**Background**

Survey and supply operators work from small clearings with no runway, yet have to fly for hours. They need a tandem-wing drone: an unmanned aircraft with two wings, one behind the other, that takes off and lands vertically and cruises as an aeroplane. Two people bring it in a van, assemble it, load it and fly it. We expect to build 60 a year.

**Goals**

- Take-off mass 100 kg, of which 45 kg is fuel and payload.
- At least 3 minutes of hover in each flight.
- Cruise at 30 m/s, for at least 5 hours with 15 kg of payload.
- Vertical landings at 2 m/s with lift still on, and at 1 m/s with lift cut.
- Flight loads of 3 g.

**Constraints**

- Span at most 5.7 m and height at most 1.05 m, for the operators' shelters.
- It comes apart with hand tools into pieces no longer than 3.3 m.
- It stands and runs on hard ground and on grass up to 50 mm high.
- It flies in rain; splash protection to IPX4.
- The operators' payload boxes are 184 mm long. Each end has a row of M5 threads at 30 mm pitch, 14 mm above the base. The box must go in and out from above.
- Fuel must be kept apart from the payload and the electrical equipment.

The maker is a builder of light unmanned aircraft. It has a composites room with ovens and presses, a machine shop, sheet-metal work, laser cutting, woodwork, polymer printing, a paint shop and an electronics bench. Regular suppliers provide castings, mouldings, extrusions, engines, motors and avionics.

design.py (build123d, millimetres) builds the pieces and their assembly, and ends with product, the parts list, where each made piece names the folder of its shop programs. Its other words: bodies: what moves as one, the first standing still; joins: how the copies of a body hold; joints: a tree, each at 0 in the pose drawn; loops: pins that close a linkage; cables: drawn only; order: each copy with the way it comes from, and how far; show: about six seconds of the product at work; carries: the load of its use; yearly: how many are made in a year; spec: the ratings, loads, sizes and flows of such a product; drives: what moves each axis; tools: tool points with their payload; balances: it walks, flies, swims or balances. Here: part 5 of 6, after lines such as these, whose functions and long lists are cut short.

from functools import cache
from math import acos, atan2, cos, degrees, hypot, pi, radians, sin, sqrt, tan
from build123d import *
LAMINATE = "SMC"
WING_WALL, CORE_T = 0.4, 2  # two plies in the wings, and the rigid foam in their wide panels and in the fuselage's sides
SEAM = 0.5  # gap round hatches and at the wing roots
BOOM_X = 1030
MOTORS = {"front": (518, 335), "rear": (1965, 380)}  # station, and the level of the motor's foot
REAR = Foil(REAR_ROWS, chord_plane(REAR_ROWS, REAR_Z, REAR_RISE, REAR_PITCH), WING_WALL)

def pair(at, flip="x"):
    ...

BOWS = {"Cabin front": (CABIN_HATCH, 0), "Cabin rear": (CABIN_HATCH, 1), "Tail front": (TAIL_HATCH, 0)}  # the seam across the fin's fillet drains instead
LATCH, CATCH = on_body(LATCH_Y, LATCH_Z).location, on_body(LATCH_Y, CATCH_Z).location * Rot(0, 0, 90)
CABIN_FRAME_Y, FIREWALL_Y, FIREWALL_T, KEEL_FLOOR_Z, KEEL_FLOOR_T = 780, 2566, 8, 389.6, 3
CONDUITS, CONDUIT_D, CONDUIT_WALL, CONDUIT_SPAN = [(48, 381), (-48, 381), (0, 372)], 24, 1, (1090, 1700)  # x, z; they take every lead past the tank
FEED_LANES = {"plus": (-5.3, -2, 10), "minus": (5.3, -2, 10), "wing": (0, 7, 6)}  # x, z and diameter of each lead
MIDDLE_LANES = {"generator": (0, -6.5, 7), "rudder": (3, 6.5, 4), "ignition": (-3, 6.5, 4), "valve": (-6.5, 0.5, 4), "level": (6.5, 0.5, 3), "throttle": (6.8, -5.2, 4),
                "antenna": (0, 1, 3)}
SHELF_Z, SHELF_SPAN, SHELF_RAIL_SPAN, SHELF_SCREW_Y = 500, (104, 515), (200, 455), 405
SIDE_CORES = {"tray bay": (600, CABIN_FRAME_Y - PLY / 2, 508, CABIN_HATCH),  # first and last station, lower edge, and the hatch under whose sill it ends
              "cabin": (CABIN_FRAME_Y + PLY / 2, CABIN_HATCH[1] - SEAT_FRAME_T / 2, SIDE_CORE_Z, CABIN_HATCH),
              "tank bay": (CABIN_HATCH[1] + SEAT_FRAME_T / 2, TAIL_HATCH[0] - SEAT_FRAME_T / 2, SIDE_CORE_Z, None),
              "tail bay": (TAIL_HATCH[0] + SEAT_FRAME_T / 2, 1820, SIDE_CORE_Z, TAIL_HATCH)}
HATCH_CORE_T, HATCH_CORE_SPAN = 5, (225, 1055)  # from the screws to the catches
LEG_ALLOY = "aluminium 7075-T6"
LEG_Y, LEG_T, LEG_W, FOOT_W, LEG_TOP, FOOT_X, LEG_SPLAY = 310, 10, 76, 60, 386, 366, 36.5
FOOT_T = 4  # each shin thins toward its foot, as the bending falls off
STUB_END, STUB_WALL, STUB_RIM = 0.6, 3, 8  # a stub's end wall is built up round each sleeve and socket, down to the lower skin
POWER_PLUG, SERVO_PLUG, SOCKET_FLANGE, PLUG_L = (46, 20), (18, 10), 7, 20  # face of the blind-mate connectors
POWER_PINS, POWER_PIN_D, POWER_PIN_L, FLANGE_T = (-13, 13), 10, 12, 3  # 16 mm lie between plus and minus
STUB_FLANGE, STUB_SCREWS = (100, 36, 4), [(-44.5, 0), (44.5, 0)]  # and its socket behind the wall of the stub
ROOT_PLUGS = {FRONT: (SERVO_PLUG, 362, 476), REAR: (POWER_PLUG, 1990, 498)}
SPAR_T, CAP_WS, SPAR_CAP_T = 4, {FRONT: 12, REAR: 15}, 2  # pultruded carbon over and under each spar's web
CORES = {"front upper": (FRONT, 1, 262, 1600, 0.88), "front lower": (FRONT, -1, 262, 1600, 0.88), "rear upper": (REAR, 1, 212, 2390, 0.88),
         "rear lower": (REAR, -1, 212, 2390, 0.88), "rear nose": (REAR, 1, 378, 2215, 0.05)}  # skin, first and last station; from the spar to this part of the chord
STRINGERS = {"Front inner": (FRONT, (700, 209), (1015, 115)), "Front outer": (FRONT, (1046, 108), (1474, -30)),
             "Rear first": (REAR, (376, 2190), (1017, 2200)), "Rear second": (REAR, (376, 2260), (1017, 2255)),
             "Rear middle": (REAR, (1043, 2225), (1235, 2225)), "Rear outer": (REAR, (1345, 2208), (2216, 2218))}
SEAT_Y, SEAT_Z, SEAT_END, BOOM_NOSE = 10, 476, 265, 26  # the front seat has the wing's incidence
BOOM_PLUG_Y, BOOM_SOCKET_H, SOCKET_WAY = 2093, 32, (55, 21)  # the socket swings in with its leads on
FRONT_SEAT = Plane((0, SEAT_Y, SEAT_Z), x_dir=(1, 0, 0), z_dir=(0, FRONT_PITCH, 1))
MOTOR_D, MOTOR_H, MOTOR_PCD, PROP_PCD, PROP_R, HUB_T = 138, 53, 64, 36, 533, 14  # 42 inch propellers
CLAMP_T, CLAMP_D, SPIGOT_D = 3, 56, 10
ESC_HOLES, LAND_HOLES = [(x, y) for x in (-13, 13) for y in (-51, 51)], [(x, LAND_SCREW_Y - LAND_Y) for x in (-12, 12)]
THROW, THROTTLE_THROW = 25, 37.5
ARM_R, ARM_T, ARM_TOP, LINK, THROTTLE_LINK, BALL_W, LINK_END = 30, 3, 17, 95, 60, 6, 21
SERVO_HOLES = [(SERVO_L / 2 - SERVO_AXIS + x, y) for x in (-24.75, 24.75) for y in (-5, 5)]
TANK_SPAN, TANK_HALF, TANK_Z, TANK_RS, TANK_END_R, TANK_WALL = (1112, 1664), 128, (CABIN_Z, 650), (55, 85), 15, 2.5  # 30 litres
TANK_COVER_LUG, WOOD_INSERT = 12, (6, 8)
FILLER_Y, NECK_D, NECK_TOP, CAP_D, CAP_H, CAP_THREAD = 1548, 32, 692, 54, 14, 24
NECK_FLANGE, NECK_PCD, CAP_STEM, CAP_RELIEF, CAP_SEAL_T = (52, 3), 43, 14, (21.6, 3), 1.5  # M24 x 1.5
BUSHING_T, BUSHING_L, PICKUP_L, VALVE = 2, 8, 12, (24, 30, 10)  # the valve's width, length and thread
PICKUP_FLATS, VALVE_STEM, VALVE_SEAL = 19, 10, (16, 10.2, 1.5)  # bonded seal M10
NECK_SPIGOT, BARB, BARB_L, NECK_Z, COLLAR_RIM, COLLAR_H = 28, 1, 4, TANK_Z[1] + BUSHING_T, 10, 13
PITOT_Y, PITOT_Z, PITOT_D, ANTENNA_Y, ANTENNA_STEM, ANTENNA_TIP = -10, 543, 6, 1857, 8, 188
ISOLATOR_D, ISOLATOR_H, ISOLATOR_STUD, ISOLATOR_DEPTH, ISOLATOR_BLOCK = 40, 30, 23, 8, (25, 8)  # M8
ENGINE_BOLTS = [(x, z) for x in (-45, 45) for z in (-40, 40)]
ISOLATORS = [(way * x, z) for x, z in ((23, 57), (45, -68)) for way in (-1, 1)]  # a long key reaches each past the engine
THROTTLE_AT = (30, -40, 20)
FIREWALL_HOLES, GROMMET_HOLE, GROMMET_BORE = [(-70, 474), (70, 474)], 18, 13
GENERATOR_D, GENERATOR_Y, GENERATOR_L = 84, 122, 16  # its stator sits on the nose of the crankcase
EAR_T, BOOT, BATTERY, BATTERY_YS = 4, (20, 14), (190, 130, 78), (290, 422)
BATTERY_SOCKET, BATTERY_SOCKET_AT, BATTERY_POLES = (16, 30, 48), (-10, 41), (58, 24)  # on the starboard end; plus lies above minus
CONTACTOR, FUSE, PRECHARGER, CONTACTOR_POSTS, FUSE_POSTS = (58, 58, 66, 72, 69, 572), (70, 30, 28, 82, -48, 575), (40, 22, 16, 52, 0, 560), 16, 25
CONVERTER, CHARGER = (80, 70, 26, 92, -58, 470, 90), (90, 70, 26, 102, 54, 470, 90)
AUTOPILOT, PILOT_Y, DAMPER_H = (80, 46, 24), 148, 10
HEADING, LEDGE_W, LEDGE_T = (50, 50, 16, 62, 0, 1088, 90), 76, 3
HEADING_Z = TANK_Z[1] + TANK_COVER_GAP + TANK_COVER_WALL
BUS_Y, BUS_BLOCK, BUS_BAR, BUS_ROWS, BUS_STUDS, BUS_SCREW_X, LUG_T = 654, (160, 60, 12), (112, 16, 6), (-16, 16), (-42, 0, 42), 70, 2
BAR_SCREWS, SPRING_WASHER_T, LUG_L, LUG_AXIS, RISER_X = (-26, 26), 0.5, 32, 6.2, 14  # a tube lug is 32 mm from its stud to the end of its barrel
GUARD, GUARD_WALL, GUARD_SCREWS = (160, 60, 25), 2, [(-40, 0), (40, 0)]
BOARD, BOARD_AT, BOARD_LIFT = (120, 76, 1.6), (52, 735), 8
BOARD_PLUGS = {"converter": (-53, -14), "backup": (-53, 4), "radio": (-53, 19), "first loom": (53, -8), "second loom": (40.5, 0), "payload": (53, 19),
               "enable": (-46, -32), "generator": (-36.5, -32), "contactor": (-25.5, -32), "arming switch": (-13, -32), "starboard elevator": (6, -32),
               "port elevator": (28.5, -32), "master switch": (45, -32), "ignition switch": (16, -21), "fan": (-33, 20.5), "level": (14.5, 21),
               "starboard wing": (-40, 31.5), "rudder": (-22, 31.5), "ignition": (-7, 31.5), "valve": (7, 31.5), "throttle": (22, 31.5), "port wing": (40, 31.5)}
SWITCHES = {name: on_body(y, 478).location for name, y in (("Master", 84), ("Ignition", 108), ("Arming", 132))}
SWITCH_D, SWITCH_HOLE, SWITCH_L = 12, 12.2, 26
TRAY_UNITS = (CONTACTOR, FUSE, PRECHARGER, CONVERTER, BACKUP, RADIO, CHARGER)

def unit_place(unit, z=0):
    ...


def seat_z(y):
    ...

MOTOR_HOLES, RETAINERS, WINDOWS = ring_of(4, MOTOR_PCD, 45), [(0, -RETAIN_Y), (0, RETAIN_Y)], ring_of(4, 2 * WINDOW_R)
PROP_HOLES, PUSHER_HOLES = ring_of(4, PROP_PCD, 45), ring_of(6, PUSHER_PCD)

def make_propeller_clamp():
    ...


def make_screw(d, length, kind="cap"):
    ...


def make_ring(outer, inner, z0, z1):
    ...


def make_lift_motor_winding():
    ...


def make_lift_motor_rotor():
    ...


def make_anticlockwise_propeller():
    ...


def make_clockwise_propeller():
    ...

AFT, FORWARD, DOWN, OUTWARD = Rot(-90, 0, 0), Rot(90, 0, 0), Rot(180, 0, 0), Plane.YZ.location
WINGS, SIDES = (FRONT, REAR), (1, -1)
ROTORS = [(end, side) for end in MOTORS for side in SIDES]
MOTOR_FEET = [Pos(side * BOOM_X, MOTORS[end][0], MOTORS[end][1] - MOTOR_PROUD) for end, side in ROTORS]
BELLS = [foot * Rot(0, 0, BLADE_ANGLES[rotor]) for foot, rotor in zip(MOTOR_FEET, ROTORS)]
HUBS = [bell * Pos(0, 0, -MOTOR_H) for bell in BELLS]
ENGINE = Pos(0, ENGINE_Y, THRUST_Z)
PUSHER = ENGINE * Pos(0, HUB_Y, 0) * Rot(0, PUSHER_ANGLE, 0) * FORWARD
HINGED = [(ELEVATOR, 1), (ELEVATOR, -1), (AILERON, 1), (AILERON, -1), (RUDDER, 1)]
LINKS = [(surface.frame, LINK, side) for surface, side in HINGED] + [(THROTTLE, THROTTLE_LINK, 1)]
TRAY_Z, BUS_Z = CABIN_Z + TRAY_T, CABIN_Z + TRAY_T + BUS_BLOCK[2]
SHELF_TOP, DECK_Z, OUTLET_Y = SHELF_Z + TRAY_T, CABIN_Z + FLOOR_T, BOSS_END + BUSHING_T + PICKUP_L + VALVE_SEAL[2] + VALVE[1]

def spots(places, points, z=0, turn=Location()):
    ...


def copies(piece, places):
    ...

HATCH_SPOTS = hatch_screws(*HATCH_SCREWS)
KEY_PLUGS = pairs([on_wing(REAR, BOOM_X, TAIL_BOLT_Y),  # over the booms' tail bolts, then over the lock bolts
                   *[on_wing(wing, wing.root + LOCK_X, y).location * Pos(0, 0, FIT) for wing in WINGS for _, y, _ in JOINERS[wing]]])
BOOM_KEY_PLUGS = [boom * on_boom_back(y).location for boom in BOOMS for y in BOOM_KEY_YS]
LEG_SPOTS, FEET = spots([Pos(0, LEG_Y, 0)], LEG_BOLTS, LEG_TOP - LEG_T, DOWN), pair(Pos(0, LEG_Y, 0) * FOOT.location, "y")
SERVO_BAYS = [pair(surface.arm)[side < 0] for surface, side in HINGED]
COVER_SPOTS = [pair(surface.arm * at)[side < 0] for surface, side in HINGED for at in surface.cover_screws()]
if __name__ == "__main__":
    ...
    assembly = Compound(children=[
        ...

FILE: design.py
        *copies(make_lift_motor_winding(), MOTOR_FEET),  # Lift motor winding
        *copies(make_ring(32, 15.06, -9, 0), [foot * Pos(0, 0, z) for foot in MOTOR_FEET for z in (-4, -31)]),  # Lift motor bearing
        *copies(make_lift_motor_rotor(), BELLS),  # Lift motor rotor
        *copies(make_anticlockwise_propeller(), [HUBS[0], HUBS[3]]),  # Anticlockwise propeller
        *copies(make_clockwise_propeller(), [HUBS[1], HUBS[2]]),  # Clockwise propeller
        *copies(make_propeller_clamp(), spots(HUBS, [(0, 0)], -HUB_T - CLAMP_T / 2)),  # Propeller clamp
        *copies(make_screw(5, 25), spots(HUBS, PROP_HOLES, -HUB_T - CLAMP_T, DOWN)),  # Propeller screw
    ])


# ================================================================ the product
def made(material, finish, *pieces):
    return {name: {"folder": name.lower().replace(" ", "_"), "material": material, "finish": finish} for name in pieces}


def standard(sizes):
    return {name: {"bought": size} for name, size in sizes.items()}


def bought(name, material, finish, grams, threads=(), **more):
    return {"bought": name, "material": material, "finish": finish, "grams": grams, **({"threads": list(threads)} if threads else {}), **more}


def thread(d, start, end, male=False, pitch=None):
    return {"male": male, "d": d, "pitch": pitch or {3: 0.5, 4: 0.7, 5: 0.8, 6: 1, 8: 1.25}[d], "from": list(start), "to": list(end)}


def tapped(d, points, z0, z1):
    return [thread(d, (x, y, z0), (x, y, z1)) for x, y in points]


PAINT, BLACK_PAINT, BLACK, ALLOY, TUBE, PLATE = "#c5d5e0 paint", "#141518 paint", "black plastic", "aluminium 6061-T6", "aluminium 6063-T6", "aluminium"
SIDE_NAMES, WING_NAMES = ("Port", "Starboard"), ("Front", "Rear")
RIB_NAMES = ("root rib", "second rib", "third rib", "inner boom rib", "outer boom rib", "tip rib")
FRAMES = ("Nose frame", "Front gear frame", "Rear gear frame", "Battery frame", "Cabin frame", "Front tank frame", "Rear tank frame", "Spar frame", "Tail frame")
LUGS = ("Cabin hatch lug", "Tail hatch front lug", "Tail hatch rear lug")
CONTROLS = ["port elevator", "starboard elevator", "port aileron", "starboard aileron", "rudder", "throttle"]
HALVES = [f"{name} {which} half" for name in ("Elevator", "Aileron") for which in ("first", "second")]
LIFT_MOTOR = "brushless outrunner motor 120 x 22, 55 KV, 100 V, 12 N m rated, 22 N m peak"
PETROL_ENGINE = "two-stroke petrol motor 170 cc, flat twin, 12 kW, with silencers, head thermocouple and a 1 kW starter-generator"
SERVO = "hobby servo standard 65 g, digital, brushless, 9 to 15 V, 2.2 A and 3.2 N m at its peak, with a 30 mm arm"
STRAP = "cam-buckle strap 25 mm, 250 daN"
BALL_JOINT, PIN_HINGE, TOGGLE = "ball link M3", "point hinge 4 mm with barbed shanks and a pin that draws out", "toggle latch 48 mm with catch plate"
CONTACTS = "2 x 300 A at 26 mm pitch for two leads of 16 mm2 or one of 35 mm2 each, and 8 signals"
STRIP_GRAMS = {"Nose belly": 7, "Nose back": 3, "Belly": 50, "Tank back": 40, "Boom back": 57, "Boom belly": 39, "Boom chin": 5}
CORE_GRAMS = {"front upper": 19, "front lower": 18, "rear upper": 31, "rear lower": 30, "rear nose": 10, "tray bay": 0.8, "cabin": 2.7, "tank bay": 7.5, "tail bay": 1.4}
THROTTLE_SERVO = (THROTTLE_AT[0] - THROTTLE_LINK, THROTTLE_AT[1], THROTTLE_AT[2] - ARM_TOP)

PIECES = {
    **made(LAMINATE, PAINT, *[f"{side} fuselage shell" for side in SIDE_NAMES], "Cabin hatch", "Tail hatch", "Boom left shell", "Boom right shell", *HALVES,
           *[f"{side} {wing.lower()} {face} skin" for side in SIDE_NAMES for wing in WING_NAMES for face in ("upper", "lower")]),
    **made(LEG_ALLOY, BLACK_PAINT, "Leg bow"),
    **made("PA12", PAINT, "Rudder", "Tail shoe", "Tank cover", *[f"{side} {wing.lower()} saddle" for side in SIDE_NAMES for wing in WING_NAMES],
           *[f"{name.capitalize()} servo cover" for name in CONTROLS[:5]]),
    **made("PA12", "grey plastic", "Pitot mount", "Filler collar", "Vent collar", "Bus cover", "Fan well", *LUGS, *[f"{name} bow" for name in BOWS],
           *[f"{name.capitalize()} servo frame" for name in CONTROLS[:5]]),
    **made("plywood", "plywood", *FRAMES, "Floor frame", "Gear cheek", "Fin post", "Keel post", "Rudder post", "Cabin sill", "Tail sill", "Cabin hatch rail", "Tail hatch rail",
           "Cabin floor", "Boom front former", "Boom rear former", "Hinge block", "Elevator hinge spar", "Aileron hinge spar",
           *[f"{wing} {part}" for wing in WING_NAMES for part in ("spar", "inner packing", "outer packing", *RIB_NAMES)]),
    **made("foam", "black foam", "Cabin gasket", "Tail gasket", "Tank lining", "Tank cover gasket", "Connector gasket"),
    **made("foam", "white foam", *[f"{name} stringer" for name in STRINGERS]),
    **made("phenolic laminate", "brown plastic", "Firewall", "Bus block"),
    **made(ALLOY, PLATE, "Gear plate", "Avionics shelf", "Power tray", "Latch backing", "Engine plate", "Motor plate", "Motor bulkhead", "Cover land",
           "Lock block", "Boom spacer", "Control horn", "Pusher clamp", "Engine standoff", "Keel floor", "Plug backing", "Isolator block",
           "Cabin rail", "Tray rail", "Boom nose block", "Tapped block", "Saddle block", "Rear wing block",
           *[f"{wing} {rank} joiner" for wing in WING_NAMES for rank in ("main", "second")]),
    **made(ALLOY, BLACK_PAINT, "Propeller clamp", "Filler cap", "Filler neck"),
    **made(ALLOY, PAINT, "Controller cover"),
    **made(TUBE, PLATE, "Equipment bracket", "Tank bearer", "Front main socket", "Rear main socket", "Second socket",
           *[f"{wing} {rank} sleeve" for wing in WING_NAMES for rank in ("main", "second")]),
    **made("copper", "copper", "Bus bar"),
    **made("PA6", "white plastic", "Fuel tank", "Conduit"),
    **made("FR4", "green", "Supply board"),
    **standard({"Lug insert": "INSERT M4x6", "Hatch screw": "ISO7380 M4x8", "Latch screw": "ISO7380 M3x6", "Leg bolt": "ISO4762 M6x25", "Floor screw": "ISO7380 M4x12",
                "Bus block screw": "ISO4762 M4x16", "Terminal screw": "ISO4762 M6x10", "Board screw": "ISO4762 M3x6", "Autopilot screw": "ISO4762 M3x8",
                "Unit screw": "ISO7380 M4x8", "Ignition screw": "ISO7380 M4x12", "Isolator washer": "ISO7089 M8", "Isolator screw": "ISO4762 M8x14",
                "Bus bar screw": "ISO4762 M4x14", "Terminal washer": "DIN137 M6", "Leg washer": "ISO7089 M6", "Boom washer": "ISO7089 M6",
                "Engine bolt": "ISO4762 M6x110", "Pusher bolt": "ISO4762 M5x40", "Lock bolt": "ISO4762 M6x16", "Servo insert": "INSERT M3x4",
                "Cover insert": "INSERT M3x4", "Neck insert": "INSERT M3x4", "Saddle insert": "INSERT M3x4", "Neck screw": "ISO10642 M3x8",
                "Connector screw": "ISO10642 M3x8", "Root plug screw": "WOOD 3x12", "Shelf screw": "ISO10642 M4x12", "Bus cover screw": "ISO4762 M4x35",
                "Cover screw": "ISO7380 M3x6", "Rod nut": "ISO4032 M3", "Servo screw": "ISO4762 M3x6", "Link screw": "ISO4762 M3x14", "Link nut": "ISO10511 M3",
                "Pushrod": "ROD M3x70", "Throttle rod": "ROD M3x35", "Boom first bolt": "ISO4762 M6x35", "Boom second bolt": "ISO4762 M6x25",
                "Boom tail bolt": "ISO4762 M6x40", "Controller screw": "ISO7380 M3x6", "Motor plate screw": "ISO4762 M6x12", "Motor screw": "ISO10642 M6x16",
                "Propeller screw": "ISO4762 M5x25", "Tank stop screw": "ISO7380 M4x25", "Tank stop nut": "ISO10511 M4", "Fan insert": "INSERT M4x6",
                "Fan screw": "ISO7380 M4x20", "Tank cover screw": "ISO7380 M4x12", "Ledge insert": "INSERT M4x6", "Receiver screw": "ISO7380 M4x10"}),
    "Lift motor stator": bought(LIFT_MOTOR, "aluminium and electrical steel", BLACK_PAINT, 820, tapped(6, MOTOR_HOLES, 0, -10)),
    "Lift motor winding": bought(LIFT_MOTOR, "copper", "copper", 380),
    "Lift motor bearing": bought(LIFT_MOTOR, "bearing steel", "steel", 30),
    "Lift motor rotor": bought(LIFT_MOTOR, "aluminium, steel and magnets", BLACK_PAINT, 560, tapped(5, PROP_HOLES, -MOTOR_H, 10 - MOTOR_H)),
    "Anticlockwise propeller": bought("carbon propeller 42 x 14 inch, anticlockwise", "carbon fibre", "#1b1c20 plastic", 270),
    "Clockwise propeller": bought("carbon propeller 42 x 14 inch, clockwise", "carbon fibre", "#1b1c20 plastic", 270),
    "Speed controller": bought("brushless speed controller 130 V, 80 A, 150 A peak, potted, finned, with latched plugs, a pulse-width throttle input, and CAN with "
                               "a terminator that can be switched in", "aluminium", BLACK_PAINT, 340, tapped(3, ESC_HOLES, 0, 6)),
    "Engine": bought(PETROL_ENGINE, "aluminium", "aluminium", 3330, [thread(6, (x, 0, z), (x, 16, z)) for x, z in ENGINE_BOLTS]
                     + tapped(3, [(THROTTLE_SERVO[0] + x, THROTTLE_SERVO[1] + y) for x, y in SERVO_HOLES], THROTTLE_SERVO[2], THROTTLE_SERVO[2] - 4)),
    "Engine crank": bought(PETROL_ENGINE, "steel", "steel", 700, tapped(5, PUSHER_HOLES, 0, 16)),
    "Generator stator": bought(PETROL_ENGINE, "electrical steel and copper", "copper", 370),
    "Generator rotor": bought(PETROL_ENGINE, "steel and magnets", "blackened steel", 280),
    "Throttle lever": bought(PETROL_ENGINE, "brass", "brass", 14, tapped(3, [(0, -ARM_R)], 0, -ARM_T)),
    "Pusher propeller": bought("wooden pusher propeller 34 x 14 inch", "beech", "mahogany", 420),
    "Ignition unit": bought("twin ignition unit 12 V 1 A, with speed and head temperature outputs", "aluminium", "aluminium", 160),
    "Engine isolator": bought("anti-vibration mount 40 x 30 M8, stud and tapped hole", "steel and chloroprene", "black rubber", 87,
                              [thread(8, (0, 0, 0), (0, 0, -ISOLATOR_STUD), True), thread(8, (0, 0, ISOLATOR_H), (0, 0, ISOLATOR_H - ISOLATOR_DEPTH))]),
    "Autopilot damper": bought("anti-vibration mount 10 x 10 M3, stud and tapped hole", "steel and silicone", "black rubber", 3,
                               [thread(3, (0, 0, 0), (0, 0, -4), True), thread(3, (0, 0, DAMPER_H), (0, 0, DAMPER_H - 5))]),
    "Servo case": bought(SERVO, "aluminium", BLACK_PAINT, 62),
    "Servo output": bought(SERVO, "aluminium", "aluminium", 5, tapped(3, [(0, -ARM_R)], ARM_TOP, ARM_TOP - ARM_T)),
    "Ball link": bought(BALL_JOINT, "PA6-GF30", BLACK, 1, [thread(3, (LINK_END, 0, 0), (LINK_END - 10, 0, 0))]),
    "Link ball": bought(BALL_JOINT, "brass", "brass", 1),
    "Hinge fork": bought(PIN_HINGE, "PA6-GF30", "grey plastic", 0.6),
    "Hinge eye": bought(PIN_HINGE, "PA6-GF30", "grey plastic", 0.3),
    "Toggle latch": bought(TOGGLE, "stainless steel 304", "blackened steel", 16),
    "Latch catch": bought(TOGGLE, "stainless steel 304", "blackened steel", 4),
    "Lift battery": bought("lithium polymer pack 12S 44.4 V 16 Ah 35C, with protection, balancer, thermistor and an isolated CAN monitor of volts and amps", "lithium polymer",
                           "dark blue plastic", 4200),
    "Backup battery": bought("lithium iron phosphate pack 4S 12.8 V 1.5 Ah 15C in a case, with protection and thermistor", "lithium iron phosphate", "dark blue plastic", 200),
    "Battery strap": bought(STRAP, "webbing", "black fabric", 18, flexible=True),
    "Strap buckle": bought(STRAP, "zinc", "zinc steel", 28),
    "Contactor": bought("sealed contactor 150 V 500 A, coil 12 V 0.5 A, with terminal boots", "PBT-GF30", BLACK, 430),
    "Precharger": bought("precharge module 130 V with a fused lead, switches a 12 V contactor coil", "PBT-GF30", BLACK, 30),
    "Main fuse": bought("slow bolt-down fuse 125 V 400 A, bears 540 A for 2 minutes, in its covered holder with terminal boots", "PBT-GF30", BLACK, 110),
    "Converter": bought("DC-DC converter 60 to 130 V in, 13.8 V 25 A out, with a fused input lead, an enable input, a blocking diode and a fan-cooled sink", "aluminium",
                        BLACK_PAINT, 340),
    "Generator controller": bought("starter-generator controller 1 kW, 130 V, charges 24 lithium cells, with a fused lead, terminated CAN and a fan-cooled sink", "aluminium",
                                   BLACK_PAINT, 390),
    "Cabin fan": bought("fan 80 x 80 x 15, 12 V 2.4 W, ball bearings, IP55", "PBT-GF30", BLACK, 60),
    "Radio": bought("data radio 900 MHz 1 W, 12 V", "aluminium", BLACK_PAINT, 60),
    "Autopilot": bought("autopilot 5 V with gyros, accelerometers, compass and barometer, two CAN ports and latched sockets", "aluminium", "orange plastic", 110),
    "Satellite receiver": bought("satellite receiver 5 V with patch antenna", "PC", BLACK, 45),
    "Heading receiver": bought("satellite receiver 5 V with patch antenna, heading from a second receiver, and compass", "PC", BLACK, 50),
    "Air data unit": bought("air speed and pressure height sensor 5 V, with barbs for ram and static pressure", "PC", BLACK, 15),

    **{f"{name} switch": bought(f"sealed latching push switch M12, {poles}, 24 V 3 A", "stainless steel 304", "stainless steel", 12,
                                [thread(SWITCH_D, (0, 0, 0), (0, 0, -12), True, 0.75)]) for name, poles in zip(SWITCHES, ("one pole", "one pole", "two poles"))},
    "Switch nut": bought("thin nut of the push switch, M12 x 0.75", "brass", "nickel", 1.2, [thread(SWITCH_D, (0, 0, 0), (0, 0, 2.5), pitch=0.75)]),
    "Board standoff": bought("brass board pillar M3 x 8, stud and tapped hole", "brass", "brass", 1.8,
                             [thread(3, (0, 0, 0), (0, 0, -6), True), thread(3, (0, 0, BOARD_LIFT), (0, 0, BOARD_LIFT - 6))]),
    "Cable lug": bought("crimp lug 35 mm2, M6, 32 mm from stud to end", "copper", "tin", 14),
    "Battery lug": bought("crimp lug 50 mm2, M6, bent 90 degrees, with a sleeved barrel", "copper", "tin", 20),
    "Power socket": bought(f"flanged blind-mate socket {CONTACTS}, contacts floating 1 mm", "PA6-GF30", "yellow plastic", 62, tapped(3, STUB_SCREWS, 0, -STUB_FLANGE[2])),
    "Power plug": bought(f"flanged blind-mate plug {CONTACTS}", "PA6-GF30", "yellow plastic", 60),
    "Boom socket": bought(f"right-angle blind-mate socket {CONTACTS}, contacts floating 1 mm", "PA6-GF30", "yellow plastic", 68),
    "Boom plug": bought(f"blind-mate plug with a side flange, {CONTACTS}", "PA6-GF30", "yellow plastic", 62),
    "Servo socket": bought("blind-mate socket 4 x 5 A, contacts floating 1 mm", "PA6-GF30", BLACK, 5),
    "Servo plug": bought("blind-mate plug 4 x 5 A", "PA6-GF30", BLACK, 4),
    "Pitot tube": bought("pitot-static tube 6 mm with two nipples", "aluminium", "aluminium", 7),
    "Antenna": bought("screw-on whip antenna 900 MHz with its bulkhead socket", "ABS", BLACK, 21, [thread(ANTENNA_STEM, (0, 0, 0), (0, 0, 9), True, 0.75)]),
    "Antenna nut": bought("thin nut of the antenna socket, M8 x 0.75", "brass", "nickel", 1, [thread(ANTENNA_STEM, (0, 0, 0), (0, 0, 2.5), pitch=0.75)]),
    "Tank vent": bought("fuel tank vent with roll-over valve", "aluminium", BLACK_PAINT, 16),
    "Fuel pickup": bought("push-in fuel pickup M10 x 1, 19 across flats, with a 12 mm weighted filter and a bendable level probe 5 V 3 mA", "brass", "brass", 45,
                          [thread(VALVE[2], (0, 0, PICKUP_L), (0, 0, 2), pitch=1)]),
    "Fuel valve": bought("solenoid fuel valve 12 V 0.5 A, shut without current, M10 x 1 to a 5 mm barb", "brass", "brass", 70,
                         [thread(VALVE[2], (0, 0, 0), (0, 0, -VALVE_STEM), True, 1)]),
    "Valve seal": bought("bonded seal M10, 16 x 10.2 x 1.5, stainless ring with an FKM lip", "stainless steel 304", "stainless steel", 1.2),
    **{f"{name} conduit seal": bought(f"fuel-proof polysulphide sealant, gunned round the leads of the {name.lower()} conduit", "rubber", "black rubber", grams)
       for name, grams in (("Feed", 6), ("Middle", 8))},
    "Frame insert": bought("knurled brass insert for wood, M4 x 8, 6 mm hole", "brass", "brass", 1, [thread(4, (0, 0, 0), (0, 0, -WOOD_INSERT[1]))]),
    "Foot pad": bought(f"push-on rubber end cap for flat bar {FOOT_W} x {FOOT_T}", "rubber EPDM", "black rubber", 4),
    "Key hole plug": bought("blanking plug for a 13 mm hole", "rubber EPDM", "black rubber", 1),
    "Boom key plug": bought("blanking plug for a 13 mm hole, with a soft 18 mm flange", "rubber EPDM", "black rubber", 1),
    "Pickup bushing": bought("push-in tank bushing for a 20 mm hole and a 14 mm spigot", "rubber FKM", "black rubber", 3),
    "Boss grommet": bought("grommet 52 mm for a 60 mm hole", "rubber NBR", "black rubber", 12),
    **{f"{name} strip": bought(f"glass-epoxy strip 0.5 mm, cut for the {name.lower()} seam", "glass fibre", "#b9c49a plastic", grams) for name, grams in STRIP_GRAMS.items()},
    **{f"{side} {name.lower()} {face} cap": bought(f"pultruded carbon strip {CAP_WS[wing]} x {SPAR_CAP_T}", "carbon fibre", "#1b1c20 plastic", grams)
       for side in SIDE_NAMES for name, wing, grams in zip(WING_NAMES, WINGS, (53, 102)) for face in ("upper", "lower")},
    **{f"{side} {name} core": bought(f"rigid PMI foam sheet {CORE_T} mm, 52 kg/m3, cut for the {name} panel", "foam", "white foam", grams)
       for side in SIDE_NAMES for name, grams in CORE_GRAMS.items()},
    "Cabin hatch core": bought(f"rigid PMI foam sheet {HATCH_CORE_T} mm, 52 kg/m3, cut and heat-formed for the cabin hatch", "foam", "white foam", 99),
    "Neck bushing": bought("push-in tank bushing for a 32 mm hole and a 28 mm spigot", "rubber FKM", "black rubber", 6),
    "Fitting bushing": bought("push-in tank bushing for a 13 mm hole and an 8 mm spigot", "rubber FKM", "black rubber", 2),
    **{f"{name} seal": bought(f"self-adhesive foam tape 6 x 3, cut for the {name.lower()} bow", "foam", "black foam", 1) for name in BOWS},
    "Cap seal": bought("flat seal 33 x 24.2 x 1.5", "rubber FKM", "black rubber", 1),
    "Lead bush": bought("cable bush 16 mm for a 20 mm hole", "PA6", BLACK, 1.5),
    "Firewall grommet": bought("grommet 13 mm for an 18 mm hole", "rubber NBR", "black rubber", 3),
}
for name, male, z0, z1 in (("Filler neck", False, NECK_TOP - NECK_Z, -BUSHING_L - BARB_L), ("Filler cap", True, -CAP_RELIEF[1], -CAP_STEM)):
    PIECES[name]["threads"] = [thread(CAP_THREAD, (0, 0, z0), (0, 0, z1), male, 1.5)]


def one(piece, *numbers):
    return [f"{piece}-{n}" for n in numbers or [1]]


def lot(piece, count, k=1):
    """The k-th lot of so many copies."""
    return one(piece, *range(count * (k - 1) + 1, count * k + 1))


def hinge_lot(piece, k):
    """The copies on the k-th control surface."""
    counts = [len(surface.hinges) for surface, _ in HINGED]
    return one(piece, *range(sum(counts[:k - 1]) + 1, sum(counts[:k]) + 1))


def xyz(v):
    return [round(c, 4) for c in Vector(v)]


def sided(v, side):
    v = Vector(v)
    return Vector(side * v.X, v.Y, v.Z)


# ---------------------------------------------------------------- what moves
ROTOR_NAMES = [f"{SIDE_NAMES[side < 0].lower()} {end} rotor" for end, side in ROTORS]
PROPELLERS = ["Anticlockwise propeller-1", "Clockwise propeller-1", "Clockwise propeller-2", "Anticlockwise propeller-2"]
BLADES = [[f"{half}-{k}" for half in halves] for halves in (HALVES[:2], HALVES[2:]) for k in (1, 2)] + [["Rudder-1"], ["Throttle lever-1"]]
RODS = lot("Pushrod", 5) + ["Throttle rod-1"]
BODIES, JOINTS, LOOPS, DRIVES = {"airframe": ["Port fuselage shell-1"]}, [], [], []


def hinge(name, at, axis, on="airframe", **more):
    return {"name": name, "type": "hinge", "on": on, "moves": name, "at": xyz(at), "axis": xyz(axis), **more}


for k, (name, foot) in enumerate(zip(ROTOR_NAMES, MOTOR_FEET), 1):
    BODIES[name] = [f"Lift motor rotor-{k}", PROPELLERS[k - 1], f"Propeller clamp-{k}", *lot("Propeller screw", 4, k)]
    JOINTS.append(hinge(name, foot.position - Vector(0, 0, 22), (0, 0, 1)))
    DRIVES.append({"joint": name, "by": [f"Lift motor stator-{k}", f"Lift motor rotor-{k}"], "rated": 12, "peak": 22, "speed": 27000})
BODIES["pusher"] = ["Engine crank-1", "Generator rotor-1", "Pusher propeller-1", "Pusher clamp-1", *lot("Pusher bolt", 6)]
JOINTS.append(hinge("pusher", PUSHER.position - Vector(0, 40, 0), (0, -1, 0)))
DRIVES.append({"joint": "pusher", "by": ["Engine-1", "Engine crank-1"], "rated": 17, "peak": 20, "speed": 39000})
for k, (name, (place, link, side)) in enumerate(zip(CONTROLS, LINKS), 1):
    spot, axis = lambda *p: sided((place * Pos(*p)).position, side), sided(Plane(place).z_dir, side) * side
    throw = THROTTLE_THROW if name == "throttle" else THROW
    BODIES[name] = [*BLADES[k - 1], f"Link ball-{2 * k}", f"Link screw-{2 * k}", f"Link nut-{2 * k}"] + ([f"Control horn-{k}", *hinge_lot("Hinge eye", k)] if k < 6 else [])
    BODIES[f"{name} servo"] = [f"Servo output-{k}", f"Link ball-{2 * k - 1}", f"Link screw-{2 * k - 1}", f"Link nut-{2 * k - 1}"]
    BODIES[f"{name} rod"] = [RODS[k - 1], *lot("Ball link", 2, k), *lot("Rod nut", 2, k)]
    JOINTS += [hinge(f"{name} servo", spot(-link, 0, -8), axis, range=[-throw, throw]), hinge(name, spot(0, 0, -10), axis),
               hinge(f"{name} rod", spot(-link, -ARM_R, BALL_W / 2), axis, f"{name} servo")]
    LOOPS.append({"between": [f"{name} rod", name], "at": xyz(spot(0, -ARM_R, BALL_W / 2)), "axis": xyz(axis)})
    DRIVES.append({"joint": f"{name} servo", "by": [f"Servo case-{k}", f"Servo output-{k}"], "rated": 1.1, "peak": 3.2, "speed": 350})

# ---------------------------------------------------------------- what is bonded, and the order of assembly
# Screws without a lock nut or spring washer have a locking patch, and those that pass through a skin are set in sealant
JOINS, SHELLS = [], [f"{side} fuselage shell-1" for side in SIDE_NAMES]
UP, BELOW, FORE, BEHIND, PORT, STARBOARD = (0, 0, 1), (0, 0, -1), (0, -1, 0), (0, 1, 0), (1, 0, 0), (-1, 0, 0)


def bond(these, those):
    JOINS.extend([a, b, "glue"] for a in these for b in those)


def put(parts, way=None, travel=60):
    return {"put": parts, **({"from": xyz(way), "travel": travel} if way is not None else {})}


def steer(parts, *moves):
    return {"put": parts, "path": [xyz(move) for move in moves]}


def group(name, *stages):
    return {"group": name, "steps": list(stages)}


def normal(at):
    return Plane(at).z_dir


def each(piece, places, travel=30, first=1, way=1):
    """Copies that go in one by one, each along its own axis."""
    return [put([f"{piece}-{k}"], normal(at) * way, travel) for k, at in enumerate(places, first)]


def melt_in(piece, inserts):
    JOINS.extend([piece, insert, "press"] for insert in inserts)  # heat-set: the plastic flows into their knurls


def servo_frame_steps(k, skin):
    name, screws = CONTROLS[k - 1], COVER_SPOTS[4 * k - 4:4 * k]
    ring = f"{name.capitalize()} servo frame-1"
    bond([ring], [skin])
    melt_in(ring, lot("Cover insert", 4, k))
    return group(f"{name} frame", put([ring]), *each("Cover insert", screws, 12, 4 * k - 3))


def servo_steps(k):
    name, bay, screws = CONTROLS[k - 1], Plane(SERVO_BAYS[k - 1]), COVER_SPOTS[4 * k - 4:4 * k]
    cover = f"{name.capitalize()} servo cover-1"
    melt_in(cover, lot("Servo insert", 4, k))
    return [group(f"{name} servo", put([cover]), put(lot("Servo insert", 4, k), bay.z_dir, 12), put([f"Servo case-{k}", f"Servo output-{k}"], bay.y_dir, 50),
                  put(lot("Servo screw", 4, k), bay.z_dir, 20)),
            put([f"@{name} servo"], -bay.y_dir, 50), *each("Cover screw", screws, 12, 4 * k - 3)]


def linkage(k):
    place, _, side = LINKS[k - 1]
    way, run, name = sided(normal(place), side), sided(Plane(place).x_dir, side), f"{CONTROLS[k - 1]} link"
    return [group(name, put([RODS[k - 1]]), *[put(parts, run * toward, 18) for n, toward in ((2 * k - 1, -1), (2 * k, 1))
                                             for parts in ([f"Rod nut-{n}"], [f"Ball link-{n}", f"Link ball-{n}"])]),
            put([f"@{name}"], way, 12), put(lot("Link screw", 2, k), way, 16), steer(lot("Link nut", 2, k), way * -5.5, sided(Plane(place).y_dir, side) * -40)]


def hinge_spar_steps(k, spar):
    surface, side = HINGED[k - 1]
    return group(f"{CONTROLS[k - 1]} spar", put([spar]), put(hinge_lot("Hinge block", k), sided(-surface.plane.x_dir, side), 20))


def hinged(k, spar, skins):
    surface, side = HINGED[k - 1]
    aft, horn, name = sided(surface.plane.x_dir, side), sided(-surface.plane.y_dir, side), CONTROLS[k - 1]
    halves = BLADES[k - 1][::side]  # the horn stands on the last of them
    bond(halves[:1], halves[1:])
    bond(halves, hinge_lot("Hinge eye", k))
    bond(halves[-1:], [f"Control horn-{k}"])
    bond([spar], hinge_lot("Hinge fork", k) + hinge_lot("Hinge block", k) + skins)
    for fork, block in zip(hinge_lot("Hinge fork", k), hinge_lot("Hinge block", k)):
        bond([fork], [block])
    return [*servo_steps(k),
            group(name, put(halves[:1]), *[put([half], horn, 20) for half in halves[1:]], put([f"Control horn-{k}"], horn, 20),
                  *[put([fork, eye], -aft, 30) for fork, eye in zip(hinge_lot("Hinge fork", k), hinge_lot("Hinge eye", k))]),
            put([f"@{name}"], aft, 45), *linkage(k)]


def fuselage_steps():
    frames, sleeves = [f"{name}-1" for name in FRAMES], [f"{wing} {rank} sleeve-1" for wing in WING_NAMES for rank in ("main", "second")]
    nose, gear, cabin, tank, tail = frames[:1], frames[1:3], frames[3:5], frames[5:7], frames[7:]
    posts, strips = one("Fin post") + one("Keel post") + one("Keel floor"), [f"{name} strip-1" for name in list(STRIP_GRAMS)[:4]]
    bows, lugs = [f"{name} bow-1" for name in BOWS], [name for lug in LUGS for name in lot(lug, 2)]
    cores = [[f"{side} {panel} core-1" for panel in SIDE_CORES] for side in SIDE_NAMES]
    bond(SHELLS[:1], SHELLS[1:])
    bond(SHELLS, frames + sleeves + posts + strips + ["Floor frame-1", "Firewall-1", "Tail shoe-1"])
    bond(strips[:1], nose)
    bond(strips[2:3], cabin + tank + tail[:1] + ["Floor frame-1", "Fan well-1"])
    bond(strips[3:], ["Filler collar-1", "Vent collar-1"])
    bond(["Firewall-1"], ["Keel floor-1", *lot("Isolator block", 4)])
    bond(["Pitot mount-1"], SHELLS + ["Pitot tube-1"])
    bond(gear, ["Gear plate-1", *lot("Gear cheek", 2)])
    bond(lot("Gear cheek", 2), sleeves[:1])
    bond(cabin[:1], sleeves[1:2])
    bond(tail[:1], sleeves[2:3])
    bond(lot("Cabin rail", 2), cabin + ["Floor frame-1"])
    bond(lot("Tray rail", 2), gear + cabin[:1])
    bond(lot("Tank bearer", 2) + lot("Conduit", 3), tank)
    bond(lot("Conduit", 3), ["Floor frame-1"])
    bond(tank[:1], ["Tank lining-1", *lot("Frame insert", 7)])
    bond(["Leg bow-1"], lot("Foot pad", 2))
    melt_in("Fan well-1", lot("Fan insert", 4))
    melt_in("Filler collar-1", lot("Neck insert", 3))
    for k, shell in enumerate(SHELLS, 1):
        bond([shell], [f"Cabin sill-{k}", f"Tail sill-{k}", f"Servo socket-{k}", *cores[k - 1]])
        for name in ("Cabin", "Tail"):
            bond([f"{name} sill-{k}"], [f"{name} gasket-{k}"])
    for name, bow, frame_name in zip(BOWS, bows, nose + tank):
        bond([bow], [frame_name, f"{name} seal-1"])
    for lug, behind in zip(LUGS, (bows[0], bows[2], tail[1])):
        bond(lot(lug, 2), [behind])
    for k, lug in enumerate(lugs, 1):
        melt_in(lug, [f"Lug insert-{k}"])
    sockets = lambda k, inside, outside: [put([f"Servo socket-{k}", f"Power socket-{k}"], inside, 400), put(lot("Connector screw", 2, k), outside, 20)]
    return [
        put(SHELLS[:1]), put(cores[0], STARBOARD), *sockets(1, STARBOARD, PORT),
        *[put([f"{name} switch-1"], normal(at), 40) for name, at in SWITCHES.items()], *each("Switch nut", SWITCHES.values(), way=-1),
        group("nose", put(strips[:1]), put(nose, UP)),
        group("gear bay", put(gear[:1]), put(["Gear plate-1"], BEHIND), put(lot("Gear cheek", 2), UP), put(gear[1:], BEHIND)),
        group("fan well", put(["Fan well-1"]), put(lot("Fan insert", 4), UP, 12)),
        group("skeleton", put(strips[2:3]), put(cabin + tank + ["Floor frame-1", "@fan well"], UP), put(lot("Frame insert", 7), FORE, 12),
              put(lot("Cabin rail", 2), FORE, 730), put(lot("Tank bearer", 2), BEHIND, 630), put(["Equipment bracket-5"], FORE), put(lot("Tank stop screw", 2), UP, 30),
              put(lot("Tank stop nut", 2), BELOW), put(lot("Conduit", 3), BEHIND, 630), put(tail[:1], UP), put(["Boss grommet-1"], BEHIND, 20)),
        group("back", put(strips[3:]), put(["Filler collar-1", "Vent collar-1"], BELOW), put(lot("Neck insert", 3), UP, 12)),
        group("firewall", put(["Firewall-1"]), put(lot("Firewall grommet", 2), BEHIND, 20), put(lot("Isolator block", 4), FORE)),
        group("pitot", put(["Pitot mount-1"]), put(["Pitot tube-1"], BEHIND, 120)), servo_frame_steps(5, SHELLS[0]), hinge_spar_steps(5, "Rudder post-1"),
        *[put(parts, STARBOARD, 400) for parts in (["@nose"], strips[1:2] + tail[1:] + posts, ["@gear bay"], ["@skeleton"], ["@back"], ["@firewall"], ["@rudder spar"],
                                                   ["@rudder frame"], ["@pitot"])],
        put(sleeves, STARBOARD, 600), put(lot("Cabin sill", 2) + lot("Tail sill", 2), STARBOARD, 400), put(lot("Tray rail", 2), UP, 300),
        group("starboard half", put(SHELLS[1:]), put(cores[1], PORT), *sockets(2, PORT, STARBOARD)), put(["@starboard half"], STARBOARD, 400),
        put(bows, UP, 200), put([f"{name} seal-1" for name in BOWS], UP, 200), put(lot("Cabin gasket", 2) + lot("Tail gasket", 2), UP), put(lugs, UP),
        *each("Lug insert", HATCH_SPOTS), put(["Antenna-1"], BELOW), put(["Antenna nut-1"], UP),
        *each("Latch backing", pair(LATCH), way=-1),  # tacked to the skin until their screws are in
        put(["Leg bow-1"], BELOW, 80), put(lot("Leg washer", 4), BELOW), put(lot("Leg bolt", 4), BELOW),
        *[put([f"Foot pad-{k}"], -Plane(at).x_dir, 20) for k, at in enumerate(FEET, 1)],
        put(["Tail shoe-1"], (0, 0.45, -1), 170), *hinged(5, "Rudder post-1", SHELLS)]


def tank_steps():
    bushings, fittings = ["Neck bushing-1", "Fitting bushing-1", "Pickup bushing-1"], ["Filler neck-1", "Tank vent-1", "Fuel pickup-1"]
    for bushing, fitting in zip(bushings, fittings):
        JOINS.extend([bushing, other, "press"] for other in ("Fuel tank-1", fitting))  # the spigot swells the rubber; a lip and a barb keep both in
    bond(["Tank cover-1"], ["Tank cover gasket-1"])
    melt_in("Tank cover-1", lot("Ledge insert", 2))
    for k, seals in enumerate((lot("Feed conduit seal", 2), lot("Feed conduit seal", 2, 2), lot("Middle conduit seal", 2)), 1):
        bond([f"Conduit-{k}"], seals)
    return [{"put": lot("Feed conduit seal", 4) + lot("Middle conduit seal", 2), "in_place": "poured"},  # once the leads are drawn in
            group("tank", put(["Fuel tank-1"]), put(bushings[:2], UP), put(bushings[2:], BEHIND)),
            steer(["@tank"], (0, SHELF_RAIL_SPAN[1] + 2 - TANK_SPAN[0], 0), (0, 0, 400)), put(["Tank lining-1"], FORE, 25),
            group("tank cover", put(["Tank cover-1"]), put(["Tank cover gasket-1"], BEHIND, 20), put(lot("Ledge insert", 2), UP, 12), put(["Heading receiver-1"], UP),
                  put(lot("Receiver screw", 2), UP)),
            steer(["@tank cover"], (0, -9.5, 0), (0, 0, 3.8), (0, -8, 0), (0, 0, 400)), steer(lot("Tank cover screw", 7), (0, -90, 0), (0, 0, 400)),
            put(fittings[:2], UP, 80), put(lot("Neck screw", 3), UP),
            group("outlet", put(fittings[2:]), put(["Valve seal-1"], BEHIND, 20), put(["Fuel valve-1"], BEHIND)),  # tightened between two spanners on the bench
            put(["@outlet"], BEHIND)]


def equipment_steps():
    units = ["Contactor-1", "Main fuse-1", "Precharger-1", "Converter-1", "Backup battery-1", "Radio-1", "Generator controller-1"]
    return [put(["Cabin fan-1"], UP, 400), put(lot("Fan screw", 4), UP),
            group("tray", put(["Power tray-1"]), put(units + ["Bus block-1"], UP),
                  put(lot("Unit screw", 14) + lot("Bus block screw", 2) + lot("Board standoff", 4), UP), put(lot("Bus bar", 2) + ["Supply board-1"], UP),
                  put(lot("Cable lug", 4) + lot("Battery lug", 2) + lot("Bus bar screw", 4), UP), put(lot("Terminal washer", 6), UP),
                  put(lot("Terminal screw", 6) + lot("Board screw", 4), UP), put(["Bus cover-1"], UP), put(lot("Bus cover screw", 2), UP)),
            steer(["@tray"], (0, 0, 20), (0, 40, 0), (0, 0, 400)), put(one("Floor screw", 9, 10, 11, 12), UP),
            *[steer(parts, (0, 0, 100), (0, -60, 0), (0, 0, 300)) for parts in (["Cabin floor-1"], one("Equipment bracket", 3, 4))], put(one("Floor screw", *range(3, 9)), UP),
            group("shelf", put(["Avionics shelf-1"]), put(lot("Autopilot damper", 4) + ["Satellite receiver-1", "Air data unit-1", "Equipment bracket-2"], UP),
                  put(["Autopilot-1"], UP), put(lot("Autopilot screw", 4) + one("Unit screw", *range(15, 21)), UP)),
            steer(["@shelf"], (0, 130, 0), (0, 0, 400)), steer(["Equipment bracket-1"], (0, 40, 0), (0, 0, 400)), put(lot("Floor screw", 2) + lot("Shelf screw", 2), UP)]


def engine_steps():
    """All of it goes in through the open tail, and is screwed from behind."""
    return [group("engine", put(["Engine-1", "Engine crank-1", "Generator stator-1", "Generator rotor-1", "Throttle lever-1"]),
                  put(["Servo case-6", "Servo output-6"], UP), put(lot("Servo screw", 4, 6), UP), *linkage(6)),
            group("engine module", put(["Engine plate-1"]), put(lot("Engine standoff", 4), BEHIND), put(["@engine"], BEHIND, 120), put(lot("Engine bolt", 4), FORE, 130)),
            *[steer([f"Engine isolator-{k}"], (0, 26, 0), (x / 4, 0, -z / 4), (0, 200, 0)) for k, (x, z) in enumerate(ISOLATORS, 1)],
            put(["Ignition unit-1"], BEHIND, 200), put(lot("Ignition screw", 2), BEHIND), put(["@engine module"], BEHIND, 200),
            put(lot("Isolator washer", 4), BEHIND, 300), put(lot("Isolator screw", 4), BEHIND, 300)]


def joiner_steps():
    names = [f"{wing} {rank} joiner" for wing in WING_NAMES for rank in ("main", "second")]
    for k, name in enumerate(names, 1):
        bond([f"{name}-1"], lot("Lock block", 2, k))
    return [*[group(name.lower(), put([f"{name}-1"]), put([f"Lock block-{2 * k - 1}"], PORT, 200), put([f"Lock block-{2 * k}"], STARBOARD, 200)) for k,
              name in enumerate(names, 1)],
            put([f"@{name.lower()}" for name in names], PORT, 900)]


def wing_steps(w, k):
    """Wing w (front 0, rear 1) of side k (port 1, starboard 2)."""
    wing, side, n, control = WING_NAMES[w], SIDES[k - 1], 2 * w + k, ("Elevator", "Aileron")[w]
    name, inboard = f"{SIDE_NAMES[k - 1]} {wing.lower()}", (-side, 0, 0)
    skins, ribs, spar_name = [f"{name} {face} skin-1" for face in ("lower", "upper")], [f"{wing} {rib_name}-{k}" for rib_name in RIB_NAMES], f"{wing} spar-{k}"
    sockets, spacer = [f"{wing} main socket-{k}", f"Second socket-{n}"], f"Boom spacer-{n}"
    block, caps = [f"Tapped block-{k}", f"Rear wing block-{k}"][w], [f"{name} {face} cap-1" for face in ("lower", "upper")]
    hinge_name, saddle = f"{control} hinge spar-{k}", f"{name} saddle-1"
    packings = [[f"{wing} {bay} packing-{k + 2 * layer}" for bay in ("inner", "outer")] for layer in (0, 1)]
    stringers = [f"{stringer_name} stringer-{k}" for stringer_name in STRINGERS if stringer_name.startswith(wing)]
    cores = [[f"{SIDE_NAMES[k - 1]} {panel} core-1" for panel in CORES if CORES[panel][:2] == (WINGS[w], face)] for face in (-1, 1)]
    bond(skins[:1], skins[1:])
    bond(skins, ribs)
    for skin, cap, panels in zip(skins, caps, cores):
        bond([cap], [skin, spar_name])
        bond([skin], panels)
        bond(panels[:1], stringers)
    bond([spar_name], ribs[1:] + packings[0] + packings[1])
    bond(sockets[:1], ribs[:3] + packings[0] + packings[1])
    bond(sockets[1:], ribs[:2])
    for bay, (lower, upper) in enumerate(zip(*packings)):
        bond([lower], [upper])
        bond([lower, upper], ribs[bay:bay + 2])
    bond([block], ribs[3:5])
    bond([saddle], [*skins[1 - w:], spacer])
    plugs = [4 * w + k + 2, 4 * w + k + 4]  # over the lock bolts
    JOINS.extend([f"Key hole plug-{plug}", skins[1], "snap"] for plug in plugs)
    if w:  # the leads are laid in before the upper skin; their ends hang out of the openings, where plug and socket are put on them
        melt_in(saddle, lot("Saddle insert", 2, k))
        bond([f"Power plug-{k}"], [f"Connector gasket-{k}"])
        seat = [group(saddle[:-2].lower(), put([saddle]), put(lot("Saddle insert", 2, k), BELOW)), put([f"@{saddle[:-2].lower()}"], (0, -1, -0.08), 180),
                put([spacer, f"Boom socket-{k}"], BELOW), put(lot("Connector screw", 2, k + 2), BELOW),
                put([f"Power plug-{k}"], inboard), put(lot("Root plug screw", 2, k), inboard), put([f"Connector gasket-{k}"], inboard)]
    else:
        bond([saddle], [f"Saddle block-{k}"])
        bond([f"Servo plug-{k}"], ribs[:1])
        seat = [group(saddle[:-2].lower(), put([saddle]), put([f"Saddle block-{k}"], -FRONT_SEAT.z_dir)), put([f"@{saddle[:-2].lower()}"], UP),
                put([spacer], FRONT_SEAT.z_dir), put([f"Servo plug-{k}"], inboard)]
    return [servo_frame_steps(n, skins[0]), hinge_spar_steps(n, hinge_name), group(f"{name.lower()} upper skin", put(skins[1:]), put(cores[1], BELOW)),
            group(f"{name.lower()} wing", put(skins[:1]), put(caps[:1] + cores[0], UP), put([spar_name, f"@{CONTROLS[n - 1]} spar"], UP, 120), put(ribs + stringers, UP, 120),
                  put(sockets, inboard, 220), *[put(layer, UP, 120) for layer in packings], put([block, caps[1], f"@{CONTROLS[n - 1]} frame"], UP, 80),
                  put([f"@{name.lower()} upper skin"], UP, 120), *seat, *hinged(n, hinge_name, skins)),
            put([f"@{name.lower()} wing"], (side, 0, 0), 220), put(one("Lock bolt", 4 * w + k, 4 * w + k + 2), UP, 90),
            *[put([f"Key hole plug-{plug}"], normal(KEY_PLUGS[plug - 1]), 12) for plug in plugs]]


def boom_steps(k):
    name, shells, units = f"{SIDE_NAMES[k - 1].lower()} boom", [f"Boom left shell-{k}", f"Boom right shell-{k}"], (k, k + 2)
    inserts, stages = [f"Boom nose block-{k}", f"Tapped block-{k + 2}", f"Plug backing-{k}", f"Boom chin strip-{k}", *one("Motor bulkhead", *units)], []
    lands = [land for n in units for land in lot("Cover land", 2, n)]
    bond(shells[:1], shells[1:] + lands)
    strips, formers = [f"Boom {face} strip-{k}" for face in ("back", "belly")], [f"Boom {end} former-{k}" for end in MOTORS]
    bond(shells, inserts + strips + formers)
    bond(strips, formers)
    bond([f"Boom plug-{k}"], [f"Connector gasket-{k + 2}"])
    JOINS.append([f"Key hole plug-{k}", f"{SIDE_NAMES[k - 1]} rear upper skin-1", "snap"])
    JOINS.extend([plug, shell, "snap"] for plug in lot("Boom key plug", 6, k) for shell in shells)
    for n in units:
        bond([f"Lead bush-{n}"], [f"Motor bulkhead-{n}"])
        stages += [group(f"lift motor {n}", put([f"Lift motor stator-{n}", f"Lift motor winding-{n}", f"Lift motor rotor-{n}", *lot("Lift motor bearing", 2, n)]),
                         put([f"Motor plate-{n}"], UP), put(lot("Motor screw", 4, n), UP)),
                   group(f"controller {n}", put([f"Controller cover-{n}"]), put([f"Speed controller-{n}"], STARBOARD), put(lot("Controller screw", 4, n), PORT))]
    lowered = {"at": [0, SEAT_END, round(seat_z(SEAT_END), 2)], "axis": xyz(PORT), "angle": -0.55}  # slid in with its tail 17 mm low, then raised into the socket
    return [*stages, group(f"{name} spine", put(strips[:1]), put(formers, BELOW), put(strips[1:], BELOW)),
            group(name, put(shells[:1]), put(inserts + lands, STARBOARD, 150), put([f"@{name} spine"], STARBOARD, 150),
                  *[steer([f"Lead bush-{n}"], (0, 0, 14), (-100, 0, 0)) for n in units], put(shells[1:], STARBOARD, 100),
                  put([f"Boom plug-{k}"], UP), put(lot("Connector screw", 2, k + 4), UP), put([f"Connector gasket-{k + 2}"], UP),
                  put([f"@lift motor {n}" for n in units], BELOW), put([screw for n in units for screw in lot("Motor plate screw", 2, n)], UP, 200),
                  put([f"@controller {n}" for n in units], PORT), put([screw for n in units for screw in lot("Controller screw", 4, n + 4)], PORT)),
            {**put([f"@{name}"], (SIDES[k - 1], 0, 0), 1700), "turn": lowered}, put([f"Boom first bolt-{k}", f"Boom second bolt-{k}"], FRONT_SEAT.z_dir),
            put([f"Boom washer-{k}"], UP), put([f"Boom tail bolt-{k}"], UP), put([f"Key hole plug-{k}"], normal(KEY_PLUGS[k - 1]), 12),
            *each("Boom key plug", BOOM_KEY_PLUGS[6 * k - 6:6 * k], 12, 6 * k - 5)]


def closing_steps():
    latches, catches = pair(LATCH, "y"), pair(CATCH)
    for name in ("Cabin", "Tail"):
        bond([f"{name} hatch-1"], lot(f"{name} hatch rail", 2))
    bond(["Cabin hatch-1"], ["Cabin hatch core-1"])
    rails = lambda name: [steer([f"{name} hatch rail-{k}"], (0, 0, -40)) for k in (1, 2)]
    # The straps come with their cam buckles on, and are drawn tight by them, not knotted
    JOINS.extend([strap, held, "tie"] for k in (1, 2) for strap in lot("Battery strap", 2, k) for held in [f"Lift battery-{k}", *lot("Tray rail", 2)])
    return [put(lot("Lift battery", 2), UP, 400), {"put": lot("Battery strap", 4), "in_place": "wound"}, put(lot("Strap buckle", 4), UP),
            group("cabin hatch", put(["Cabin hatch-1"]), put(["Cabin hatch core-1"], BELOW, 200), *rails("Cabin"), *each("Latch backing", catches, first=3, way=-1),
                  *each("Latch catch", catches), *each("Latch screw", catches * 2, first=5)),
            group("tail hatch", put(["Tail hatch-1"]), *rails("Tail")),
            put(["@cabin hatch", "@tail hatch"], UP, 200), *each("Hatch screw", HATCH_SPOTS),
            *[steer([f"Toggle latch-{k}"], Plane(at).x_dir * 4, normal(at) * 30) for k, at in enumerate(latches, 1)], *each("Latch screw", latches * 2),
            put(["Cap seal-1"], UP), put(["Filler cap-1"], UP),
            put(PROPELLERS, BELOW), put(lot("Propeller clamp", 4), BELOW), put(lot("Propeller screw", 16), BELOW),
            put(["Pusher propeller-1"], BEHIND), put(["Pusher clamp-1"], BEHIND), put(lot("Pusher bolt", 6), BEHIND)]


ORDER = (fuselage_steps() + tank_steps() + equipment_steps() + engine_steps() + joiner_steps() + [step for w in (0, 1) for k in (1, 2) for step in wing_steps(w, k)]
         + boom_steps(1) + boom_steps(2) + closing_steps())

# ---------------------------------------------------------------- cables and hoses
# 88.8 V (100.8 V charged), 190 A in hover and 510 A at the motors' peak torque: two packs in series (560 A), and within 200 mm of them the main fuse, then
#   contactor and covered bus bars (50 mm2). From the bars each boom has a pair of 35 mm2 (255 A at the peak, on contacts of 300 A) through a conduit and the
#   rear wing, and each speed controller a pair of 16 mm2; three phases of 10 mm2 run from each controller to its motor. A short at the far end of a boom
#   draws over 2 kA, which blows the fuse in tenths of a second. The precharger fills the controllers' capacitors across the open contactor, and only
#   then passes the current on to its coil.
# The starter-generator cranks the engine from the packs, and in cruise gives 1 kW through its controller: that feeds the converter and fills the packs again.
# 13.8 V, 25 A: from the converter, which hangs on the fuse and the minus bar, and through diodes on the supply board from the backup battery, which the
#   board keeps charged. The master switch turns this rail on, and the rail the converter; in flight the autopilot holds it on as well. Each servo (2.2 A at
#   its peak) and the cabin fan hang on the rail by a fuse of their own. The ignition switch feeds ignition, fuel valve and starter through a high-side
#   switch that the autopilot holds on by either loom. The arming switch alone holds the contactor, on doubled contacts; the autopilot drops it only by an
#   active signal, so a lost loom cannot.
# 5 V, 3 A for the autopilot, both satellite receivers and the air data unit: made on the supply board, and carried by both looms.
# 5 V, 50 mA at most for the tank's level probe: from a fuse and a regulator of its own, by a lead of its own.
# Each speed controller has a throttle line of its own in the first loom. The second carries their CAN bus, which can command them too: it runs in one line
#   from the port front controller past the autopilot to the starboard front one, and these two terminate it. The generator controller has the second CAN
#   port, and the payload a serial port of its own behind resistors. The looms also carry the servos' and the radio's signals, rail volts, fuel level,
#   engine speed and head temperature. Each pack reports volts, amps and temperature by a lead of its own, which its monitor isolates from the cells. All
#   signal plugs latch, and no two on the board are alike.
# Leads of several cores are drawn as one. Each has a plug and a hand's length of slack behind the cover of its servo, controller or motor, and is
#   lashed to the frames and ribs that it passes; the fuel hose is 4 x 7 and is wired on its 5 mm barbs
RED, DARK, SIGNAL, HOSE = "red plastic", "black rubber", "grey plastic", "yellow plastic"


def lead(d, finish, *points, start=None, end=None, side=1):
    """A cable on the airframe; at each point it runs midway between the two stretches that meet there."""
    points = [sided(p, side) for p in points]
    runs = [(b - a).normalized() for a, b in zip(points, points[1:])]
    ways = [sided(start, side) if start else runs[0], *[a + b for a, b in zip(runs, runs[1:])], sided(end, side) if end else runs[-1]]
    return {"d": d, "finish": finish, "through": [["airframe", [round(c, 1) for c in p], xyz(way.normalized())] for p, way in zip(points, ways)]}


def port_of(unit, end, x=0.0):
    """A spot on the socket at a boxed unit's front (-1) or rear (1) end."""
    return (unit_place(unit, TRAY_Z if unit in TRAY_UNITS else HEADING_Z if unit is HEADING else SHELF_TOP) * Pos(x, end * (unit[0] / 2 + 1.5), unit[2] - 8.5)).position


def on_board(plug, side=1):
    x, y = BOARD_PLUGS[plug]
    return side * (BOARD_AT[0] + x), BOARD_AT[1] + y, TRAY_Z + BOARD_LIFT + BOARD[2] + 7


def on_pilot(x, y):
    return x, PILOT_Y + y, SHELF_TOP + DAMPER_H + AUTOPILOT[2] - 4


def servo_end(k):
    place, link, _ = LINKS[k - 1]
    return (place * Pos(-link, 0, -ARM_TOP - 26.7)).position


def on_pack(k, face, level):
    """A spot on the front (-1) or the rear (1) face of a pack's socket."""
    return -(BATTERY[0] + BATTERY_SOCKET[0]) / 2, BATTERY_YS[k] + BATTERY_SOCKET_AT[0] + face * BATTERY_SOCKET[1] / 2, SHELF_TOP + level


def on_post(unit, y, angle=None):
    """The top of a terminal's boot, or a spot on its side."""
    top = Vector(unit[4], unit[5] + y, TRAY_Z + unit[2] + BOOT[1])
    return top if angle is None else top + Vector(BOOT[0] / 2, 0, -BOOT[1] / 2).rotate(Axis.Z, angle)

def piped(k, name):
    """A lead's lane through the cabin frame and conduit k."""
    x, z, _ = (MIDDLE_LANES if k == 2 else FEED_LANES)[name]
    return [(CONDUITS[k][0] + x, y, CONDUITS[k][1] + z) for y in (CABIN_FRAME_Y - 6, CABIN_FRAME_Y + 40, CONDUIT_SPAN[1], CONDUIT_SPAN[1] + 15)]


def through_firewall(side, x, z):
    return [(FIREWALL_HOLES[side > 0][0] + x, y, FIREWALL_HOLES[0][1] + z) for y in (FIREWALL_Y - FIREWALL_T - 10, FIREWALL_Y + 8)]


def power_leads():
    (plus, minus), bar_top, socket_x = BATTERY_POLES, BUS_Z + BUS_BAR[2], REAR.root - SEAM - STUB_WALL - PLUG_L
    fused, minus_screw = lambda angle: on_post(FUSE, FUSE_POSTS, angle), Vector(BAR_SCREWS[1], BUS_Y + BUS_ROWS[1], bar_top + 4)
    leads = [lead(12, RED, on_pack(0, 1, plus), on_pack(1, -1, minus), start=BEHIND, end=BEHIND),
             lead(12, RED, on_pack(1, 1, plus), (-103, 484, 562), (-70, 540, 530), on_post(FUSE, -FUSE_POSTS), start=BEHIND, end=BELOW),
             lead(12, RED, on_post(FUSE, FUSE_POSTS), (-34, 595, 526), (22, 573, 552), on_post(CONTACTOR, -CONTACTOR_POSTS), start=UP, end=BELOW),
             lead(12, RED, on_post(CONTACTOR, CONTACTOR_POSTS), (57, 600, 531), (29, 622, 531), (16, 636, 500), (RISER_X, BUS_Y + BUS_ROWS[0], bar_top + LUG_L), start=UP, end=BELOW),
             lead(12, DARK, on_pack(0, 1, minus), (-120, 384, 526), (-121, 470, 524), (-98, 600, 530), (-40, 662, 516), (-RISER_X, BUS_Y + BUS_ROWS[1], bar_top + LUG_L),
                  start=BEHIND, end=BELOW),
             lead(3, RED, port_of(CONVERTER, -1, 10), (-6, 492, 446), (-22, 540, 466), (-28, 576, 458), fused(-50), start=PORT, end=(-0.6, 0.8, 0)),
             lead(3, RED, port_of(CHARGER, 1, 14), (-1, 498, 448), (-16, 544, 466), (-22, 586, 458), fused(-20), start=STARBOARD, end=(-0.9, 0.3, 0)),
             lead(3, DARK, port_of(CONVERTER, -1, -12), (-6, 466, 456), (8, 520, 474), (27, 620, 474), (24, 660, 470), minus_screw - (1.6, 0, 0), start=PORT, end=BELOW),
             lead(3, DARK, port_of(CHARGER, 1, -2), (0, 476, 454), (12, 520, 470), (31, 620, 472), (29, 660, 468), minus_screw + (1.6, 0, 0), start=STARBOARD, end=BELOW),
             lead(3, RED, port_of(PRECHARGER, 1, -3), (-12, 602, 436), fused(15), start=BEHIND, end=STARBOARD),
             lead(3, RED, port_of(PRECHARGER, 1, 3), (12, 600, 440), (22, 592, 482), on_post(CONTACTOR, CONTACTOR_POSTS, 180), start=BEHIND, end=PORT),
             lead(7, DARK, port_of(CHARGER, -1, 8), (124, 488, 424), (108, 516, 396), (46, 600, 372), (4, 720, 366), *piped(2, "generator"), (-14, 1850, 378), (-34, 2040, 420),
                  (-46, 2276, 440), (-68, 2490, 470), *through_firewall(-1, -1.5, -2), (-66, 2636, 456), (-42, 2688, 440), (-16, 2750, 434), (0, 2796, 438),
                  ENGINE.position + (0, GENERATOR_Y + 1, -GENERATOR_D / 2), start=PORT, end=UP)]
    for side in SIDES:
        for finish, row, pin, pole in ((RED, BUS_ROWS[0], POWER_PINS[1], "plus"), (DARK, BUS_ROWS[1], POWER_PINS[0], "minus")):
            y, gap = ROOT_PLUGS[REAR][1] + pin, -FEED_LANES[pole][0]
            lug = [(x, BUS_Y + row, bar_top + LUG_AXIS) for x in (BUS_STUDS[2] + LUG_L, GUARD[0] / 2 + 1)]
            leads += [lead(10, finish, *lug, (112, BUS_Y + row + 8, 418), (94 - 1.4 * gap, 708 + row, 388), *piped(0, pole),
                           (60 - gap, 1850, 410), (104 - gap, 1962 + pin, 480), (socket_x, y, 498), start=PORT, end=PORT, side=side),
                      lead(10, finish, (REAR.root + PLUG_L, y, 498), (283, 1996 + pin, 500), (370, 2013 + gap, 498), (550, 2048 + gap, 499),
                           (850, 2083 + gap / 2, 504 + gap), (BOOM_X - POWER_PLUG[0] / 2, BOOM_PLUG_Y, 505.5 + gap), start=PORT, end=PORT, side=side)]
    return leads
